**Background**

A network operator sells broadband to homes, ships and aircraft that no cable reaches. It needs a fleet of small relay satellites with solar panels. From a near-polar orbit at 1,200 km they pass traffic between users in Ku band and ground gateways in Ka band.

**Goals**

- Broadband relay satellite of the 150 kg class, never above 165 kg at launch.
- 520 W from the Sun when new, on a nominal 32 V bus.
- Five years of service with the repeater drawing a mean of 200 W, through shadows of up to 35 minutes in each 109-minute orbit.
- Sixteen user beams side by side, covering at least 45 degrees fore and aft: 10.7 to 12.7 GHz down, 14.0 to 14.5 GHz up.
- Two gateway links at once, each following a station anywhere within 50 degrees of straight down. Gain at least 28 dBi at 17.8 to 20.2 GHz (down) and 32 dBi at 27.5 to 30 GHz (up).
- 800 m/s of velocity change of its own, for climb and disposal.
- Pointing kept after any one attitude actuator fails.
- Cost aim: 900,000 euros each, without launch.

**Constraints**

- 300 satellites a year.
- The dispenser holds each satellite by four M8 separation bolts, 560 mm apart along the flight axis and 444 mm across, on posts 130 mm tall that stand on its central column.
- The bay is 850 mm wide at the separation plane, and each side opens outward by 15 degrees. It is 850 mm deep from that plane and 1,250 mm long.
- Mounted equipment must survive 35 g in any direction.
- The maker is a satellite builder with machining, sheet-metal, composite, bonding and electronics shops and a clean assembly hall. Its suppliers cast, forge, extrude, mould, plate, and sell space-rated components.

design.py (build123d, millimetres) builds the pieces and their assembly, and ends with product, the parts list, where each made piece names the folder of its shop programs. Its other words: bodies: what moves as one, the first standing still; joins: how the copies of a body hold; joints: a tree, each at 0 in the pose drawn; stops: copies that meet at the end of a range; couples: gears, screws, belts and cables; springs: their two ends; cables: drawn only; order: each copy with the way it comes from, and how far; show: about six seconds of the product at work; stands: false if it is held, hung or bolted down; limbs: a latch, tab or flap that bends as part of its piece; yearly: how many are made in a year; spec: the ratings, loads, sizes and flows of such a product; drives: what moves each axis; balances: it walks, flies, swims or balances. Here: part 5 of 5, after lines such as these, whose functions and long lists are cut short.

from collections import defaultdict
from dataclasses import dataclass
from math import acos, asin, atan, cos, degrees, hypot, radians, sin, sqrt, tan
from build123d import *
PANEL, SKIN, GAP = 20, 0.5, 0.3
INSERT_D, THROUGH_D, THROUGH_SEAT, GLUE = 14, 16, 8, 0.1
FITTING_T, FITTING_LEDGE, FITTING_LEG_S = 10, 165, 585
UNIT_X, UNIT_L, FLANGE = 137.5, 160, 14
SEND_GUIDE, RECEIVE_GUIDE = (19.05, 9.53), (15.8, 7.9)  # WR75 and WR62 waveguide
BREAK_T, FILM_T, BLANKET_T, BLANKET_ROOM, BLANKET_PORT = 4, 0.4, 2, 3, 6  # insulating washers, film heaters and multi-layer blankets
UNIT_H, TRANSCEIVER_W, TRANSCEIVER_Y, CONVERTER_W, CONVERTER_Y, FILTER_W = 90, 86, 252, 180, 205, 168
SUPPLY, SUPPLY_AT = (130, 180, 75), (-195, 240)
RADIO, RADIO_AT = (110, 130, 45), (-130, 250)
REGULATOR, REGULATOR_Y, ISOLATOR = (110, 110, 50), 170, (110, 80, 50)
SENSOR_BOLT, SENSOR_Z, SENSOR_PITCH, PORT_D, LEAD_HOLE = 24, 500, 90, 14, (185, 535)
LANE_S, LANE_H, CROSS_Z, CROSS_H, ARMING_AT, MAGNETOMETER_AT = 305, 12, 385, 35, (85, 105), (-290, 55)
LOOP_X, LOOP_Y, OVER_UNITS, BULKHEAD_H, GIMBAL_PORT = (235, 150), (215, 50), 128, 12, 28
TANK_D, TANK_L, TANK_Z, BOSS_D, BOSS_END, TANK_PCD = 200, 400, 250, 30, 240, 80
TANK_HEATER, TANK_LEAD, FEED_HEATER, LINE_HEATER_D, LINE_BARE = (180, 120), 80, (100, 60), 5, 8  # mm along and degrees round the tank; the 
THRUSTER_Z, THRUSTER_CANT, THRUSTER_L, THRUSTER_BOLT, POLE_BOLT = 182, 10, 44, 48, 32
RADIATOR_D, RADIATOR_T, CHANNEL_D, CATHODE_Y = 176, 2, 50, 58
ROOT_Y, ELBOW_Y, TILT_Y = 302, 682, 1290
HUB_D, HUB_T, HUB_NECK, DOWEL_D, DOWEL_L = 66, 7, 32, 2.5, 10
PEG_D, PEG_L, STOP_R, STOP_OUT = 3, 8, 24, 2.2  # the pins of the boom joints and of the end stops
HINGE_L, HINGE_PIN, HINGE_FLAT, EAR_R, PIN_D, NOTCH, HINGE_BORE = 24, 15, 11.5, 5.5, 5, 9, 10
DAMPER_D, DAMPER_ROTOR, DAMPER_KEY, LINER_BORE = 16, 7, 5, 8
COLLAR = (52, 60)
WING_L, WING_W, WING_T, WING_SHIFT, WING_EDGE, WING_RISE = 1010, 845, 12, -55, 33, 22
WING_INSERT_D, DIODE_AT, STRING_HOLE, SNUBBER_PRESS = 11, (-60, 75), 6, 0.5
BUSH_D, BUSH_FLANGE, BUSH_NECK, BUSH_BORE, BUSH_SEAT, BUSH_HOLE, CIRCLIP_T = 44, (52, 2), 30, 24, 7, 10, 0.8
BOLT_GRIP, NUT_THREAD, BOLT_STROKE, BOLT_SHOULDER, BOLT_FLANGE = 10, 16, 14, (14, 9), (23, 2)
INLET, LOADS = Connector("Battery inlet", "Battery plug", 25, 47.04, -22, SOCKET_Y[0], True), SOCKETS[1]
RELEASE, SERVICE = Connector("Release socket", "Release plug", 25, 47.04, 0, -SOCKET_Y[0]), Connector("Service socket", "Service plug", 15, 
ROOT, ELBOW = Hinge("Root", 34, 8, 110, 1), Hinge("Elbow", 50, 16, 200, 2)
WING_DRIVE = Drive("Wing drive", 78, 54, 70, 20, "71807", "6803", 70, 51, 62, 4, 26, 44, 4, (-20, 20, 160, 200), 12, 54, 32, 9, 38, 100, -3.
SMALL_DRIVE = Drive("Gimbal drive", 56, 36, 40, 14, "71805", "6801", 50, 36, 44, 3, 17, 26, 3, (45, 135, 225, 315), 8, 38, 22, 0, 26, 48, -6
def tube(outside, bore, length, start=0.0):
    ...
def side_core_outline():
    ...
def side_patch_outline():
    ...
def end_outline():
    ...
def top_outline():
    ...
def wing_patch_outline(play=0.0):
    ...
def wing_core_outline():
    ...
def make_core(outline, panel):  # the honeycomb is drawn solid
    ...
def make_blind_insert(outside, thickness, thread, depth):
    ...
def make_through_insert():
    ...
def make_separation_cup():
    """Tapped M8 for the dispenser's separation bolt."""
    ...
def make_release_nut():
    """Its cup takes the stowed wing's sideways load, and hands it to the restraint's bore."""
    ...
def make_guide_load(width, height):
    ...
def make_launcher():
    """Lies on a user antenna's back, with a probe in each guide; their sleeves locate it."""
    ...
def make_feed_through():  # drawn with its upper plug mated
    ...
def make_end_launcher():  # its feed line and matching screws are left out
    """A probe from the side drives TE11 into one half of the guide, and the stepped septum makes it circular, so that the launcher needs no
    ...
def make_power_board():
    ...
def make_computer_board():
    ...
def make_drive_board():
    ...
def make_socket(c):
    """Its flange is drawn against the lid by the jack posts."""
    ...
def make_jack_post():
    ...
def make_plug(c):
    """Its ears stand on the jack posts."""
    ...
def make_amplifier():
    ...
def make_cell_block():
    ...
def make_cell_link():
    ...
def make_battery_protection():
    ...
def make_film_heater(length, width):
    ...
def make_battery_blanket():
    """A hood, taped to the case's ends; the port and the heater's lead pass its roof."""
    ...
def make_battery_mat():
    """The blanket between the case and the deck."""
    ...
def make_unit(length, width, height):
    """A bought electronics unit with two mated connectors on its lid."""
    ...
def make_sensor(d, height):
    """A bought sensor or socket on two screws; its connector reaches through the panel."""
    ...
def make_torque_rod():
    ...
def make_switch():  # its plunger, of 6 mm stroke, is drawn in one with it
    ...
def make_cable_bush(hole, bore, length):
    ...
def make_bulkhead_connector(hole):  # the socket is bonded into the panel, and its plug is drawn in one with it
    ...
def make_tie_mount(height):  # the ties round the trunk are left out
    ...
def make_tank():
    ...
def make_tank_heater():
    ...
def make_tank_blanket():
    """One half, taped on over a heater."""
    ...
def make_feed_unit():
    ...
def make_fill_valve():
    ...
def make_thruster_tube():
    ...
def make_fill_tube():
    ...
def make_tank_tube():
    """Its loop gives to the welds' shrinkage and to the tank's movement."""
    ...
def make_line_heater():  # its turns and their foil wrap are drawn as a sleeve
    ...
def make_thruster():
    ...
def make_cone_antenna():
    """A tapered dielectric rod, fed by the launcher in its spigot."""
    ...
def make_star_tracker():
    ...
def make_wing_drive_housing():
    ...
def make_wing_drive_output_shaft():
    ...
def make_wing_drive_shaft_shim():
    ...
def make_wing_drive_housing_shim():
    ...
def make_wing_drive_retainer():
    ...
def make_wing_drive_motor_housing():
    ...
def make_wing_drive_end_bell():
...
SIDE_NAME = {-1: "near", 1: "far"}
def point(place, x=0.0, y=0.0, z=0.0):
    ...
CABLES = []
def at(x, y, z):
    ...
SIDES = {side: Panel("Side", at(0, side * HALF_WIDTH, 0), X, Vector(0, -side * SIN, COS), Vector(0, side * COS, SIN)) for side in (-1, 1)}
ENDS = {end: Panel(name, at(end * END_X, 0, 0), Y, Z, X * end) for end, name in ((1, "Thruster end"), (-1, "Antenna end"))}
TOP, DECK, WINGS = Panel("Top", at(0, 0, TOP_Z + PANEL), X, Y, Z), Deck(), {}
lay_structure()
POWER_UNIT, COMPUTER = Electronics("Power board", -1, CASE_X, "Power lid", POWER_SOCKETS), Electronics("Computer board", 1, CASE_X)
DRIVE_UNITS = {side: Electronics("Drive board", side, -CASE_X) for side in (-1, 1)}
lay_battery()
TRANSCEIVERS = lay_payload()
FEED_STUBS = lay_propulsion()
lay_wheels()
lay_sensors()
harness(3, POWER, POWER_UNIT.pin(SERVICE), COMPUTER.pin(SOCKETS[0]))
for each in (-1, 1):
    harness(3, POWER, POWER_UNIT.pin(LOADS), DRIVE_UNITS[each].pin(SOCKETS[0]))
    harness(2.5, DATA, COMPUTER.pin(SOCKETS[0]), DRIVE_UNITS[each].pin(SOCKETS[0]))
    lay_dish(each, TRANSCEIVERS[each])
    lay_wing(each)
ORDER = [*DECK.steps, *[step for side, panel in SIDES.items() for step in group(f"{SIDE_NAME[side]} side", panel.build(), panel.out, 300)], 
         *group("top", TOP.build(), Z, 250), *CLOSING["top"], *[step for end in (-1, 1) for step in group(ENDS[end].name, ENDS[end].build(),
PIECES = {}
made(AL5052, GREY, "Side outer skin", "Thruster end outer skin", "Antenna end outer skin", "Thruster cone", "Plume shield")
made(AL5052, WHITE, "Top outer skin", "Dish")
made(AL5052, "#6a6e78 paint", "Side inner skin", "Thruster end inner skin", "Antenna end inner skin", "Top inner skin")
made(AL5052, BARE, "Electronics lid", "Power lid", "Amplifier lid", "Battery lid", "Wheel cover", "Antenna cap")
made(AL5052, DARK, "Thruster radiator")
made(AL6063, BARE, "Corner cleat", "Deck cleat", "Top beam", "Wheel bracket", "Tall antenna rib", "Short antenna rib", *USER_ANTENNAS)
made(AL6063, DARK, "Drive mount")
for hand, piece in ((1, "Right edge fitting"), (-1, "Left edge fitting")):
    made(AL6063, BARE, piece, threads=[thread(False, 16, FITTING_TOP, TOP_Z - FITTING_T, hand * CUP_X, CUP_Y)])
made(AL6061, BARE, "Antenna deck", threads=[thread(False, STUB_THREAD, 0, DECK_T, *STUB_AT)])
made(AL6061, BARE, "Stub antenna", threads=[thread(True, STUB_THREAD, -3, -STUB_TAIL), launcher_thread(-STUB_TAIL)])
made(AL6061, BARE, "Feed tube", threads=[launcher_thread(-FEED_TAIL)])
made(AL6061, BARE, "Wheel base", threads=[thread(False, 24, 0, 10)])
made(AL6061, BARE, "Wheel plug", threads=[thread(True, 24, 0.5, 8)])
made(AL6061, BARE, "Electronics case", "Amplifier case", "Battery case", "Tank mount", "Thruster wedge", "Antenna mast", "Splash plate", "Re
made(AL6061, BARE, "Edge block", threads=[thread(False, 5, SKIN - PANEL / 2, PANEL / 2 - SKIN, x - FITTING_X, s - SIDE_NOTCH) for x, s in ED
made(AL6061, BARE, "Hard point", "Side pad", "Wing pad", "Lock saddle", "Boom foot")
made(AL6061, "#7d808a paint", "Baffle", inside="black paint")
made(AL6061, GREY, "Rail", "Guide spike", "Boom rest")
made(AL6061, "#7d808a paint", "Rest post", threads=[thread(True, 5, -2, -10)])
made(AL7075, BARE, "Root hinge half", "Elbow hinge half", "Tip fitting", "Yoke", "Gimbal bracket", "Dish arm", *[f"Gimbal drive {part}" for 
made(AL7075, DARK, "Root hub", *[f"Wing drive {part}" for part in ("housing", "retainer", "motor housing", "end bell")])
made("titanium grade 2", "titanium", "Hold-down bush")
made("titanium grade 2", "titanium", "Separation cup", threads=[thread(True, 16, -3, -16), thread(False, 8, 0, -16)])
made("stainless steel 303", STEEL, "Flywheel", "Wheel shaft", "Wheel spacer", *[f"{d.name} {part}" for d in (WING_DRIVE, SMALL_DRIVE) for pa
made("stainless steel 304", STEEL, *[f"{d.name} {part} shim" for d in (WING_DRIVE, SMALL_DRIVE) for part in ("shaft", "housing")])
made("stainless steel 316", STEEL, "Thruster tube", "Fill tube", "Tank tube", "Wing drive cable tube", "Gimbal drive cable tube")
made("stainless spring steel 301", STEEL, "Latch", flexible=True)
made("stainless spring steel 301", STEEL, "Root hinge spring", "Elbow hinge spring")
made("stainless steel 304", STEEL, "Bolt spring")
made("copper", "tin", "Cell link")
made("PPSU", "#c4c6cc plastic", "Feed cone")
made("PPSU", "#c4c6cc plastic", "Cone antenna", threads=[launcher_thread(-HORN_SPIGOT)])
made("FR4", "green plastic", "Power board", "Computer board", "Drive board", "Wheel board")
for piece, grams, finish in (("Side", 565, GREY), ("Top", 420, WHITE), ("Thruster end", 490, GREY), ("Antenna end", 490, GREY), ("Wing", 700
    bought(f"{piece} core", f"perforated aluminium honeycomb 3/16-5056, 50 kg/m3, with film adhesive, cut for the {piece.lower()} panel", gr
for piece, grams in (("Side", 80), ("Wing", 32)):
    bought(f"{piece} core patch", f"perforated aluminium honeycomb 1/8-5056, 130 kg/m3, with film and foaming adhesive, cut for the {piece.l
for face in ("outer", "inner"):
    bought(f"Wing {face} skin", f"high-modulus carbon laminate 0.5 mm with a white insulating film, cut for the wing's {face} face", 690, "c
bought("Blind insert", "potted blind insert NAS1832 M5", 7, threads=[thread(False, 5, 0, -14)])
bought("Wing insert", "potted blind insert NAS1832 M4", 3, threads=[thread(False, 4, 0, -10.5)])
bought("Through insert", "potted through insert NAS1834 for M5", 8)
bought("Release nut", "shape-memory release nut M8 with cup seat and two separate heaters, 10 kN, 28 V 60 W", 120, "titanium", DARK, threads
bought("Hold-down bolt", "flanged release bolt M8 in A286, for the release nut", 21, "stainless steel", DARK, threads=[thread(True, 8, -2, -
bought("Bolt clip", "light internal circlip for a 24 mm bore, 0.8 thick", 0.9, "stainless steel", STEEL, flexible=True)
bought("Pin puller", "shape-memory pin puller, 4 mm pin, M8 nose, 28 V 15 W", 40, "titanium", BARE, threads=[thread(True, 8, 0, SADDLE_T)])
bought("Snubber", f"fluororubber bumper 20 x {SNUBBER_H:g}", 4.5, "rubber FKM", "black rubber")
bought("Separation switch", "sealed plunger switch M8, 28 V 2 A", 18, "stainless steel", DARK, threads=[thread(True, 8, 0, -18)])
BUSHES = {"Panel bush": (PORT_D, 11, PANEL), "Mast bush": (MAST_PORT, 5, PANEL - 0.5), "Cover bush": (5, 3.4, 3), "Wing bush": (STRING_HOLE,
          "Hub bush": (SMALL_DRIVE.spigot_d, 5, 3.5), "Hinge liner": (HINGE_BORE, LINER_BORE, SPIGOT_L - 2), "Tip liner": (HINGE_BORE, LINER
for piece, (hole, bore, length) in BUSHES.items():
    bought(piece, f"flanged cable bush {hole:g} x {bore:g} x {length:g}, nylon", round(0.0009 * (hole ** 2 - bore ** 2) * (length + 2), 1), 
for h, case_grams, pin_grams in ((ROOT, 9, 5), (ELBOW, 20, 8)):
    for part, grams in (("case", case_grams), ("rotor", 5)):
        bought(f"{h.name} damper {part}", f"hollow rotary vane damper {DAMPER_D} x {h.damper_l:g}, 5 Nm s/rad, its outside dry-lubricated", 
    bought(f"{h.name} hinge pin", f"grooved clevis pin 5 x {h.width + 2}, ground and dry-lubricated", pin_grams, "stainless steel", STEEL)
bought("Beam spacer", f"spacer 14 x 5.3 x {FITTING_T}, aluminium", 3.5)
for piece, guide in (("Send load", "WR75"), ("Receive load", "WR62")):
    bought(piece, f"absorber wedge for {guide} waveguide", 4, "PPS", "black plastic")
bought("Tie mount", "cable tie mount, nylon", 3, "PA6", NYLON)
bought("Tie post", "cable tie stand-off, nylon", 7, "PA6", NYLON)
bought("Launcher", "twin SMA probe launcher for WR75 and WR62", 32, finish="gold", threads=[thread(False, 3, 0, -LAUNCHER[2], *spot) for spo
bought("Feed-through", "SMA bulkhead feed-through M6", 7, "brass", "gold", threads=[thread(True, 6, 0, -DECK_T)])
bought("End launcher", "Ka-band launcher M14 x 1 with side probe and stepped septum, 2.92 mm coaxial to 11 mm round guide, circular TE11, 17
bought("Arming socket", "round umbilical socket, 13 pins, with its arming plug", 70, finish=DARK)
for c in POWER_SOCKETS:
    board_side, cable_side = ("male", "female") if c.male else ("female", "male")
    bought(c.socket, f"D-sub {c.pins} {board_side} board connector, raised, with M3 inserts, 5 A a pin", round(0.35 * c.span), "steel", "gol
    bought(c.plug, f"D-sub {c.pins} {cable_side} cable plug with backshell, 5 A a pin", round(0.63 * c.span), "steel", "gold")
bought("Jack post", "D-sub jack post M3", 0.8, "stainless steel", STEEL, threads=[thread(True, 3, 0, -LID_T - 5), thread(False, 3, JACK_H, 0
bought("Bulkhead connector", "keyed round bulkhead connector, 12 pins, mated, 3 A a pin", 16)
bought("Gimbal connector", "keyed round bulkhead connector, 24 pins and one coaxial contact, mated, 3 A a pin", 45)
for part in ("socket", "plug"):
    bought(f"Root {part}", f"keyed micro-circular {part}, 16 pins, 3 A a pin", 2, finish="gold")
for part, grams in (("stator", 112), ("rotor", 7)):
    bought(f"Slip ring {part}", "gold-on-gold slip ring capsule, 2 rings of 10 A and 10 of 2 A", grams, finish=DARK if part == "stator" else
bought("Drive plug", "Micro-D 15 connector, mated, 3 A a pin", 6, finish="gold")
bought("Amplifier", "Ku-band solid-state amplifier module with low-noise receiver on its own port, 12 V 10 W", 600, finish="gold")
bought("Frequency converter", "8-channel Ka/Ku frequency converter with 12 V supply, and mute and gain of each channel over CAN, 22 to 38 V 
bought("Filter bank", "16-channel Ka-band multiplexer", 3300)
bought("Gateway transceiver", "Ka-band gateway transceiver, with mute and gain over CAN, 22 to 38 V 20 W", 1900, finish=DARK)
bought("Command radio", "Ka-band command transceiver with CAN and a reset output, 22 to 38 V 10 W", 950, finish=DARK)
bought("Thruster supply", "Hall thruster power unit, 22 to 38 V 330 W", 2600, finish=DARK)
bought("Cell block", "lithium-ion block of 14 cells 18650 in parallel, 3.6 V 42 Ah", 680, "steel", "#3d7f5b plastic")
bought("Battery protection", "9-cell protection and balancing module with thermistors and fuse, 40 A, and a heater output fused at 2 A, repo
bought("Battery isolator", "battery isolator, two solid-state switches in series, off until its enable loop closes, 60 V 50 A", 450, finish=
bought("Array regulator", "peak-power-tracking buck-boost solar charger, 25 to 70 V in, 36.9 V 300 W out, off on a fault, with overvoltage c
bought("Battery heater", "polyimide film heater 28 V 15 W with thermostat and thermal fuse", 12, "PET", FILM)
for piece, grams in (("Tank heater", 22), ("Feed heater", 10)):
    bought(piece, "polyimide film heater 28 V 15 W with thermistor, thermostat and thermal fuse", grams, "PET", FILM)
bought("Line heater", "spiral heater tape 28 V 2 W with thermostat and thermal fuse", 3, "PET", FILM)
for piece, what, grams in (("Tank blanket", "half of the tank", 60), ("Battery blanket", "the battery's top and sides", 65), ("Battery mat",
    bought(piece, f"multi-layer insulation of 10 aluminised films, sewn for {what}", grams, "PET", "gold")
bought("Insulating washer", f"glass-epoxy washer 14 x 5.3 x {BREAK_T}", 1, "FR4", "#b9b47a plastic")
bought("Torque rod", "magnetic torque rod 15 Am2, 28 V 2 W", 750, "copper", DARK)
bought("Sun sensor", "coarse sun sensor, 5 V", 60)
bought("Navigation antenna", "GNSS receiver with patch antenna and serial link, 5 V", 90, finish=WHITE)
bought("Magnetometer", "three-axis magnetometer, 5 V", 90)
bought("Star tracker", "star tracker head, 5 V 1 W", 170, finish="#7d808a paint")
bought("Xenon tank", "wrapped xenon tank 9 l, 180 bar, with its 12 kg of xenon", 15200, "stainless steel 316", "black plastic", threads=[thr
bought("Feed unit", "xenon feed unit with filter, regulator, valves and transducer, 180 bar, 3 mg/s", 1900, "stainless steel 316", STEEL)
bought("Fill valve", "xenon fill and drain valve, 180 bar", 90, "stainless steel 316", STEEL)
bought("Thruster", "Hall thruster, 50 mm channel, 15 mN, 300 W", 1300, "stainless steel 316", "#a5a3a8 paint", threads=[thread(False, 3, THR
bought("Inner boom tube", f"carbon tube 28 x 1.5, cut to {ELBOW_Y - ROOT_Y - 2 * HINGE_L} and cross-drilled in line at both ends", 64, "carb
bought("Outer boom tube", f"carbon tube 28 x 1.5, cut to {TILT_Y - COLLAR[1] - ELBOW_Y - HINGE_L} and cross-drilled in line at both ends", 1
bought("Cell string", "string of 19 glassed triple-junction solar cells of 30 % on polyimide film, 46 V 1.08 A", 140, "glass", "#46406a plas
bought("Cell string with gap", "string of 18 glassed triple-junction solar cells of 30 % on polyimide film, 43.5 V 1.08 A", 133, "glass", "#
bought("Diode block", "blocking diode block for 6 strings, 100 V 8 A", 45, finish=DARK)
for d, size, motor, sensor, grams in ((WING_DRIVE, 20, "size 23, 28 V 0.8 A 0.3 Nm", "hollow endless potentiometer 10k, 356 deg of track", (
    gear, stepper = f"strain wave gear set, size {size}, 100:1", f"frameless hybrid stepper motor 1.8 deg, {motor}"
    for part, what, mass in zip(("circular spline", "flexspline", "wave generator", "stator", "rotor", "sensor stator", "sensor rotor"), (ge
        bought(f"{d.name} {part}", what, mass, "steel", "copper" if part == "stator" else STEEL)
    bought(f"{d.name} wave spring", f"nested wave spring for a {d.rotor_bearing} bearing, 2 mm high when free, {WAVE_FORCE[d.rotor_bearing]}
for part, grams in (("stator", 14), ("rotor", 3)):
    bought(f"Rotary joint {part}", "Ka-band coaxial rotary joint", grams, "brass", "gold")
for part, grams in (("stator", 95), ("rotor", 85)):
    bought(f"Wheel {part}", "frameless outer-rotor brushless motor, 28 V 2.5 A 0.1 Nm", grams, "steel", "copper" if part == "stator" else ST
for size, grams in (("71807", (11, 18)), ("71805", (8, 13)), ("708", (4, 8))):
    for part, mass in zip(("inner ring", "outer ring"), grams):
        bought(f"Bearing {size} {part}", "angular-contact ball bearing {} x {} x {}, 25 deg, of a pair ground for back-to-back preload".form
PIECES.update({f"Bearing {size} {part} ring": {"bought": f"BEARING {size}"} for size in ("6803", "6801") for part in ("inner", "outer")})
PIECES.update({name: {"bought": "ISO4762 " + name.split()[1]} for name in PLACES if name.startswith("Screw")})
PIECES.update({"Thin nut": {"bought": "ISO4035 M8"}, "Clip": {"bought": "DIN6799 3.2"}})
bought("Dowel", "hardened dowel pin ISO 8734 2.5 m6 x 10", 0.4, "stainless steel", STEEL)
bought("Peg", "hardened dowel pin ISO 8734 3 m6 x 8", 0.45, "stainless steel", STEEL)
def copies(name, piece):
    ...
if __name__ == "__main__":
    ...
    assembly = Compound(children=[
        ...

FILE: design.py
        *copies("Root hinge half", make_root_hinge_half()),  # Root hinge half
        *copies("Elbow hinge half", make_elbow_hinge_half()),  # Elbow hinge half
        *copies("Tip fitting", make_tip_fitting()),  # Tip fitting
        *copies("Yoke", make_yoke()),  # Yoke
        *copies("Gimbal bracket", make_gimbal_bracket()),  # Gimbal bracket
        *copies("Dish arm", make_dish_arm()),  # Dish arm
        *copies("Gimbal drive housing", make_gimbal_drive_housing()),  # Gimbal drive housing
        *copies("Gimbal drive retainer", make_gimbal_drive_retainer()),  # Gimbal drive retainer
        *copies("Gimbal drive shaft shim", make_gimbal_drive_shaft_shim()),  # Gimbal drive shaft shim
        *copies("Gimbal drive housing shim", make_gimbal_drive_housing_shim()),  # Gimbal drive housing shim
        *copies("Gimbal drive motor housing", make_gimbal_drive_motor_housing()),  # Gimbal drive motor housing
        *copies("Gimbal drive end bell", make_gimbal_drive_end_bell()),  # Gimbal drive end bell
        *copies("Root hub", make_root_hub()),  # Root hub
        *copies("Wing drive housing", make_wing_drive_housing()),  # Wing drive housing
        *copies("Wing drive retainer", make_wing_drive_retainer()),  # Wing drive retainer
        *copies("Wing drive shaft shim", make_wing_drive_shaft_shim()),  # Wing drive shaft shim
        *copies("Wing drive housing shim", make_wing_drive_housing_shim()),  # Wing drive housing shim
        *copies("Wing drive motor housing", make_wing_drive_motor_housing()),  # Wing drive motor housing
        *copies("Wing drive end bell", make_wing_drive_end_bell()),  # Wing drive end bell
        *copies("Hold-down bush", make_hold_down_bush()),  # Hold-down bush
        *copies("Separation cup", make_separation_cup()),  # Separation cup
        *copies("Flywheel", make_flywheel()),  # Flywheel
        *copies("Wheel shaft", make_wheel_shaft()),  # Wheel shaft
        *copies("Wheel spacer", make_wheel_spacer()),  # Wheel spacer
        *copies("Wing drive output shaft", make_wing_drive_output_shaft()),  # Wing drive output shaft
        *copies("Wing drive rotor shaft", make_wing_drive_rotor_shaft()),  # Wing drive rotor shaft
        *copies("Gimbal drive output shaft", make_gimbal_drive_output_shaft()),  # Gimbal drive output shaft
        *copies("Gimbal drive rotor shaft", make_gimbal_drive_rotor_shaft()),  # Gimbal drive rotor shaft
        *copies("Thruster tube", make_thruster_tube()),  # Thruster tube
        *copies("Fill tube", make_fill_tube()),  # Fill tube
        *copies("Tank tube", make_tank_tube()),  # Tank tube
        *copies("Wing drive cable tube", make_wing_drive_cable_tube()),  # Wing drive cable tube
        *copies("Gimbal drive cable tube", make_gimbal_drive_cable_tube()),  # Gimbal drive cable tube
        *copies("Latch", make_latch()),  # Latch
        *copies("Root hinge spring", make_root_hinge_spring()),  # Root hinge spring
        *copies("Elbow hinge spring", make_elbow_hinge_spring()),  # Elbow hinge spring
        *copies("Bolt spring", make_bolt_spring()),  # Bolt spring
        *copies("Cell link", make_cell_link()),  # Cell link
        *copies("Feed cone", make_feed_cone()),  # Feed cone
        *copies("Cone antenna", make_cone_antenna()),  # Cone antenna
        *copies("Power board", make_power_board()),  # Power board
        *copies("Computer board", make_computer_board()),  # Computer board
        *copies("Drive board", make_drive_board()),  # Drive board
        *copies("Wheel board", make_wheel_board()),  # Wheel board
        *copies("Side core", make_core(side_core_outline(), SIDES[-1])),  # Side core
        *copies("Top core", make_core(top_outline(), TOP)),  # Top core
        *copies("Thruster end core", make_core(end_outline(), ENDS[1])),  # Thruster end core
        *copies("Antenna end core", make_core(end_outline(), ENDS[-1])),  # Antenna end core
        *copies("Wing core", make_core(wing_core_outline(), WINGS[-1])),  # Wing core
        *copies("Side core patch", make_core(side_patch_outline(), SIDES[-1])),  # Side core patch
        *copies("Wing core patch", make_core(wing_patch_outline(), WINGS[-1])),  # Wing core patch
        *copies("Blind insert", make_blind_insert(INSERT_D, PANEL, 5, 14)),  # Blind insert
        *copies("Wing insert", make_blind_insert(WING_INSERT_D, WING_T, 4, 10.5)),  # Wing insert
        *copies("Through insert", make_through_insert()),  # Through insert
        *copies("Release nut", make_release_nut()),  # Release nut
        *copies("Pin puller", make_pin_puller()),  # Pin puller
        *copies("Hold-down bolt", make_hold_down_bolt()),  # Hold-down bolt
        *copies("Snubber", make_snubber()),  # Snubber
        *copies("Separation switch", make_switch()),  # Separation switch
        *copies("Panel bush", make_cable_bush(*BUSHES["Panel bush"])),  # Panel bush
        *copies("Mast bush", make_cable_bush(*BUSHES["Mast bush"])),  # Mast bush
        *copies("Cover bush", make_cable_bush(*BUSHES["Cover bush"])),  # Cover bush
        *copies("Wing bush", make_cable_bush(*BUSHES["Wing bush"])),  # Wing bush
        *copies("Cable bush", make_cable_bush(*BUSHES["Cable bush"])),  # Cable bush
        *copies("Tube bush", make_cable_bush(*BUSHES["Tube bush"])),  # Tube bush
        *copies("Hub bush", make_cable_bush(*BUSHES["Hub bush"])),  # Hub bush
        *copies("Hinge liner", make_cable_bush(*BUSHES["Hinge liner"])),  # Hinge liner
        *copies("Tip liner", make_cable_bush(*BUSHES["Tip liner"])),  # Tip liner
        *copies("Root damper case", make_damper(ROOT.damper_l - DAMPER_ROTOR - 0.1)),  # Root damper case
        *copies("Elbow damper case", make_damper(ELBOW.damper_l - DAMPER_ROTOR - 0.1)),  # Elbow damper case
        *copies("Root damper rotor", make_damper(DAMPER_ROTOR)),  # Root damper rotor
        *copies("Elbow damper rotor", make_damper(DAMPER_ROTOR)),  # Elbow damper rotor
        *copies("Beam spacer", tube(14, 5.3, FITTING_T)),  # Beam spacer
        *copies("Send load", make_guide_load(*SEND_GUIDE)),  # Send load
        *copies("Receive load", make_guide_load(*RECEIVE_GUIDE)),  # Receive load
        *copies("Root hinge pin", make_hinge_pin(ROOT)),  # Root hinge pin
        *copies("Elbow hinge pin", make_hinge_pin(ELBOW)),  # Elbow hinge pin
        *copies("Tie mount", make_tie_mount(LANE_H - 3)),  # Tie mount
        *copies("Tie post", make_tie_mount(CROSS_H - 3)),  # Tie post
        *copies("Launcher", make_launcher()),  # Launcher
        *copies("Feed-through", make_feed_through()),  # Feed-through
        *copies("End launcher", make_end_launcher()),  # End launcher
        *copies("Arming socket", make_sensor(24, 30)),  # Arming socket
        *copies("Socket", make_socket(LOADS)),  # Socket
        *copies("Plug", make_plug(LOADS)),  # Plug
        *copies("Battery inlet", make_socket(INLET)),  # Battery inlet
        *copies("Battery plug", make_plug(INLET)),  # Battery plug
        *copies("Release socket", make_socket(RELEASE)),  # Release socket
        *copies("Release plug", make_plug(RELEASE)),  # Release plug
        *copies("Service socket", make_socket(SERVICE)),  # Service socket
        *copies("Service plug", make_plug(SERVICE)),  # Service plug
        *copies("Jack post", make_jack_post()),  # Jack post
        *copies("Bulkhead connector", make_bulkhead_connector(PORT_D)),  # Bulkhead connector
        *copies("Gimbal connector", make_bulkhead_connector(GIMBAL_PORT)),  # Gimbal connector
        *copies("Root socket", make_root_socket()),  # Root socket
        *copies("Root plug", make_root_plug()),  # Root plug
        *copies("Slip ring stator", make_slip_ring_stator()),  # Slip ring stator
        *copies("Slip ring rotor", make_slip_ring_rotor()),  # Slip ring rotor
        *copies("Drive plug", make_drive_plug()),  # Drive plug
        *copies("Amplifier", make_amplifier()),  # Amplifier
        *copies("Frequency converter", make_unit(UNIT_L, CONVERTER_W, UNIT_H)),  # Frequency converter
        *copies("Filter bank", make_unit(UNIT_L, FILTER_W, UNIT_H)),  # Filter bank
        *copies("Gateway transceiver", make_unit(UNIT_L, TRANSCEIVER_W, UNIT_H)),  # Gateway transceiver
        *copies("Command radio", make_unit(*RADIO)),  # Command radio
        *copies("Thruster supply", make_unit(*SUPPLY)),  # Thruster supply
        *copies("Cell block", make_cell_block()),  # Cell block
        *copies("Battery protection", make_battery_protection()),  # Battery protection
        *copies("Battery isolator", make_unit(*ISOLATOR)),  # Battery isolator
        *copies("Array regulator", make_unit(*REGULATOR)),  # Array regulator
        *copies("Battery heater", make_film_heater(200, 50)),  # Battery heater
        *copies("Feed heater", make_film_heater(*FEED_HEATER)),  # Feed heater
        *copies("Tank heater", make_tank_heater()),  # Tank heater
        *copies("Line heater", make_line_heater()),  # Line heater
        *copies("Tank blanket", make_tank_blanket()),  # Tank blanket
        *copies("Battery blanket", make_battery_blanket()),  # Battery blanket
        *copies("Battery mat", make_battery_mat()),  # Battery mat
        *copies("Insulating washer", tube(14, 5.3, BREAK_T)),  # Insulating washer
        *copies("Torque rod", make_torque_rod()),  # Torque rod
        *copies("Sun sensor", make_sensor(28, 14)),  # Sun sensor
        *copies("Navigation antenna", make_sensor(36, 12)),  # Navigation antenna
        *copies("Magnetometer", make_sensor(32, 30)),  # Magnetometer
        *copies("Star tracker", make_star_tracker()),  # Star tracker
        *copies("Xenon tank", make_tank()),  # Xenon tank
        *copies("Feed unit", make_feed_unit()),  # Feed unit
        *copies("Fill valve", make_fill_valve()),  # Fill valve
        *copies("Thruster", make_thruster()),  # Thruster
        *copies("Inner boom tube", make_boom_tube(ELBOW_Y - ROOT_Y - 2 * HINGE_L)),  # Inner boom tube
        *copies("Outer boom tube", make_boom_tube(TILT_Y - COLLAR[1] - ELBOW_Y - HINGE_L)),  # Outer boom tube
        *copies("Cell string", make_cell_string(False)),  # Cell string
        *copies("Cell string with gap", make_cell_string(True)),  # Cell string with gap
        *copies("Diode block", make_diode_block()),  # Diode block
        *copies("Wing drive circular spline", make_circular_spline(WING_DRIVE)),  # Wing drive circular spline
        *copies("Wing drive flexspline", make_flexspline(WING_DRIVE)),  # Wing drive flexspline
        *copies("Wing drive wave generator", make_wave_generator(WING_DRIVE)),  # Wing drive wave generator
        *copies("Wing drive stator", make_stator(WING_DRIVE)),  # Wing drive stator
        *copies("Wing drive rotor", make_rotor(WING_DRIVE)),  # Wing drive rotor
        *copies("Wing drive sensor stator", make_sensor_stator(WING_DRIVE)),  # Wing drive sensor stator
        *copies("Wing drive sensor rotor", make_sensor_rotor(WING_DRIVE)),  # Wing drive sensor rotor

        *copies("Wing drive wave spring", make_wave_spring(WING_DRIVE)),  # Wing drive wave spring
        *copies("Gimbal drive circular spline", make_circular_spline(SMALL_DRIVE)),  # Gimbal drive circular spline
        *copies("Gimbal drive flexspline", make_flexspline(SMALL_DRIVE)),  # Gimbal drive flexspline
        *copies("Gimbal drive wave generator", make_wave_generator(SMALL_DRIVE)),  # Gimbal drive wave generator
        *copies("Gimbal drive stator", make_stator(SMALL_DRIVE)),  # Gimbal drive stator
        *copies("Gimbal drive rotor", make_rotor(SMALL_DRIVE)),  # Gimbal drive rotor
        *copies("Gimbal drive sensor stator", make_sensor_stator(SMALL_DRIVE)),  # Gimbal drive sensor stator
        *copies("Gimbal drive sensor rotor", make_sensor_rotor(SMALL_DRIVE)),  # Gimbal drive sensor rotor
        *copies("Gimbal drive wave spring", make_wave_spring(SMALL_DRIVE)),  # Gimbal drive wave spring
        *copies("Rotary joint stator", make_rotary_joint_stator()),  # Rotary joint stator
        *copies("Rotary joint rotor", make_rotary_joint_rotor()),  # Rotary joint rotor
        *copies("Wheel stator", make_wheel_stator()),  # Wheel stator
        *copies("Wheel rotor", make_wheel_rotor()),  # Wheel rotor
        *copies("Bearing 71807 inner ring", make_bearing_ring("71807", False)),  # Bearing 71807 inner ring
        *copies("Bearing 71807 outer ring", make_bearing_ring("71807", True)),  # Bearing 71807 outer ring
        *copies("Bearing 71805 inner ring", make_bearing_ring("71805", False)),  # Bearing 71805 inner ring
        *copies("Bearing 71805 outer ring", make_bearing_ring("71805", True)),  # Bearing 71805 outer ring
        *copies("Bearing 6803 inner ring", make_bearing_ring("6803", False)),  # Bearing 6803 inner ring
        *copies("Bearing 6803 outer ring", make_bearing_ring("6803", True)),  # Bearing 6803 outer ring
        *copies("Bearing 6801 inner ring", make_bearing_ring("6801", False)),  # Bearing 6801 inner ring
        *copies("Bearing 6801 outer ring", make_bearing_ring("6801", True)),  # Bearing 6801 outer ring
        *copies("Bearing 708 inner ring", make_bearing_ring("708", False)),  # Bearing 708 inner ring
        *copies("Bearing 708 outer ring", make_bearing_ring("708", True)),  # Bearing 708 outer ring
        *copies("Screw M5x16", make_screw(5, 16)),  # Screw M5x16
        *copies("Screw M5x20", make_screw(5, 20)),  # Screw M5x20
        *copies("Screw M5x25", make_screw(5, 25)),  # Screw M5x25
        *copies("Screw M5x12", make_screw(5, 12)),  # Screw M5x12
        *copies("Screw M5x40", make_screw(5, 40)),  # Screw M5x40
        *copies("Screw M3x8", make_screw(3, 8)),  # Screw M3x8
        *copies("Screw M3x20", make_screw(3, 20)),  # Screw M3x20
        *copies("Screw M4x16", make_screw(4, 16)),  # Screw M4x16
        *copies("Screw M8x25", make_screw(8, 25)),  # Screw M8x25
        *copies("Screw M5x10", make_screw(5, 10)),  # Screw M5x10
        *copies("Screw M3x6", make_screw(3, 6)),  # Screw M3x6
        *copies("Screw M4x14", make_screw(4, 14)),  # Screw M4x14
        *copies("Screw M3x50", make_screw(3, 50)),  # Screw M3x50
        *copies("Screw M3x12", make_screw(3, 12)),  # Screw M3x12
        *copies("Screw M3x10", make_screw(3, 10)),  # Screw M3x10
        *copies("Screw M4x60", make_screw(4, 60)),  # Screw M4x60
        *copies("Screw M5x14", make_screw(5, 14)),  # Screw M5x14
        *copies("Screw M3x4", make_screw(3, 4)),  # Screw M3x4
        *copies("Screw M4x12", make_screw(4, 12)),  # Screw M4x12
        *copies("Screw M2x6", make_screw(2, 6)),  # Screw M2x6
        *copies("Screw M3x30", make_screw(3, 30)),  # Screw M3x30
        *copies("Screw M5x30", make_screw(5, 30)),  # Screw M5x30
        *copies("Thin nut", make_thin_nut()),  # Thin nut
        *copies("Clip", make_clip(7, 3.2, 0.6)),  # Clip
        *copies("Bolt clip", make_clip(CIRCLIP_D, BOLT_FLANGE[0] - 2.6, CIRCLIP_T)),  # Bolt clip
        *copies("Dowel", make_dowel(DOWEL_D, DOWEL_L)),  # Dowel
        *copies("Peg", make_dowel(PEG_D, PEG_L)),  # Peg
    ])

# Rails
# Arrays: two wings, six strings each, 46 V 6.5 A a wing at 28 C, through the diode blocks, the boom cables and the slip rings to one regulator each.
#   Of their 595 W the regulators deliver 520 W when new and at 45 C, and 460 W after five years and at 50 C, when the shortest string peaks at 36.6 V.
#   They track the peak down to 25 V, step up or down, never pass 36.9 V, and charge on the battery's side of the isolator.
# Bus: 22 to 38 V, held by the battery (9 blocks, 1.3 kWh) through its protection module with a 40 A fuse, and the isolator. Its return is strapped to the structure at the power unit.
#   Nothing beyond the isolator is live until its loop closes: the arming plug, then the two separation switches of either side. On the ground the umbilical charges and enables.
# Power unit: its four connectors differ in size or gender, so that no plug fits another's place. Switched outputs, each fused at about twice its current:
#   drive boards 2 x 3 A (6.3 A), wheels 4 x 2.5 A peak (5 A each), converters 2 x 4.3 A (8 A), gateway transceivers 2 x 0.9 A (2 A), computer (2 A), tank heaters (3 A), feed and line heaters (2 A).
#   The thruster supply's 15 A pass a shunt, one 20 A fuse and five pins; the controller opens its switch above 17 A.
#   The command radio (2 A) has no switch, and the computer is on by itself. A limiter, a watchdog and the radio's reset output each cycle the board's controller. Each board makes its own logic rail.
# Release: two circuits, each with an arm switch that closes only through the arming plug. Each reaches one heater of both release nuts (2 A, fused at 4 A) and the two pin pullers
#   of one dish (0.5 A, fused at 1.5 A). Each of these eight lines has its own fire switch in its return, and they are fired in turn.
# Heat: tank 2 x 15 W, feed unit 15 W and line 2 W keep the xenon at 25 C, above its critical point; the battery's 15 W keep it above 10 C. Tank and battery are wrapped and stand on insulators.
#   The battery's heater hangs on its protection module's heater output (2 A).
# Budget: repeater 240 W; computer, sensors and rods 8; wheels 16; heaters 9; steppers 25, since they draw current only while they step. That is 298 W, and with 35 of 109 minutes in shadow
#   and 92 % out of the battery it needs 451 W in sunlight. Beams are muted over the equator and where there is no traffic: at the repeater's mean of 200 W it needs 391 W, and the aged wings keep 18 % in hand.
#   The thruster's 330 W run with the repeater off.
# Repeater: each amplifier's 12 V and signals come from its converter on one coaxial cable, and two more lead to the sending and the receiving guide of its user antenna.
# Drives: each drive board has four microstepping channels, for rotation (0.8 A), tilt, azimuth and elevation (0.7 A each) of its side; the dishes run at half current.
#   One ten-core cable to each drive's plug carries both windings and the output sensor; a power amplifier on the board gives the resolvers their 7 V.
#   Bus and serial link enter by the board's outer socket, and the four drives' cables leave by its inner one.
#   There are no brakes; on the ground the open wings hang on an offloading rig.
# Wheels: each has its own three-phase driver and Hall sensors on the wheel board, with bus and serial link in one cable from the power unit's load socket.
# Computer board, 5 V 1.5 A: star trackers, sun sensors, magnetometer, navigation receiver (0.75 A with its own logic), torque rods, and the serial bus to radio, thruster supply, wheels, drive boards,
#   power board, converters, gateway transceivers, battery protection and array regulators.
product = {
    "name": "Broadband relay satellite, 150 kg class",
    "yearly": 300,
    "pieces": PIECES,
    "bodies": BODIES,
    "joins": JOINS,
    "joints": JOINTS,
    "limbs": LIMBS,
    "stops": STOPS,
    "couples": COUPLES,
    "springs": SPRINGS,
    "drives": DRIVES,
    "cables": CABLES,
    "order": ORDER,
    "balances": True,
    "stands": False,
    "show": [
        {"move": {"near rotation": 110, "far rotation": 110, "near tilt": 35, "far tilt": -35, "near azimuth": 12, "far azimuth": 45, "near elevation": 75, "far elevation": 65, **{f"wheel {k}": 720 for k in (1, 2, 3, 4)}}, "seconds": 2},
        {"move": {"near rotation": 250, "far rotation": 250, "near tilt": -25, "far tilt": 25, "near azimuth": -40, "far azimuth": 85, "near elevation": 5, "far elevation": 15, **{f"wheel {k}": 1800 for k in (1, 2, 3, 4)}}, "seconds": 3},
        {"move": {f"{name} {axis}": 360 if axis == "rotation" else 0 for name in SIDE_NAME.values() for axis in ("rotation", "tilt", "azimuth", "elevation")}, "seconds": 2},
    ],
    "spec": {"grams": 147000, "volts": 32, "watts": 520, "hot": {name + "-1": 35 for name in ("Battery heater", "Feed heater", "Line heater", "Tank heater")} | {"Tank heater-2": 35}, "mates": [["Separation cup-1", "M8"]],
             "flows": [{"of": "xenon", "bar": 180, "in": at(0, 0, TANK_Z), "out": point(PLACES["Thruster"][0], -CHANNEL_D / 2 + 5, 0, THRUSTER_L - 15), "bore": 1.5}]},  # 180 bar as far as the feed unit's regulator and 2 bar beyond
}
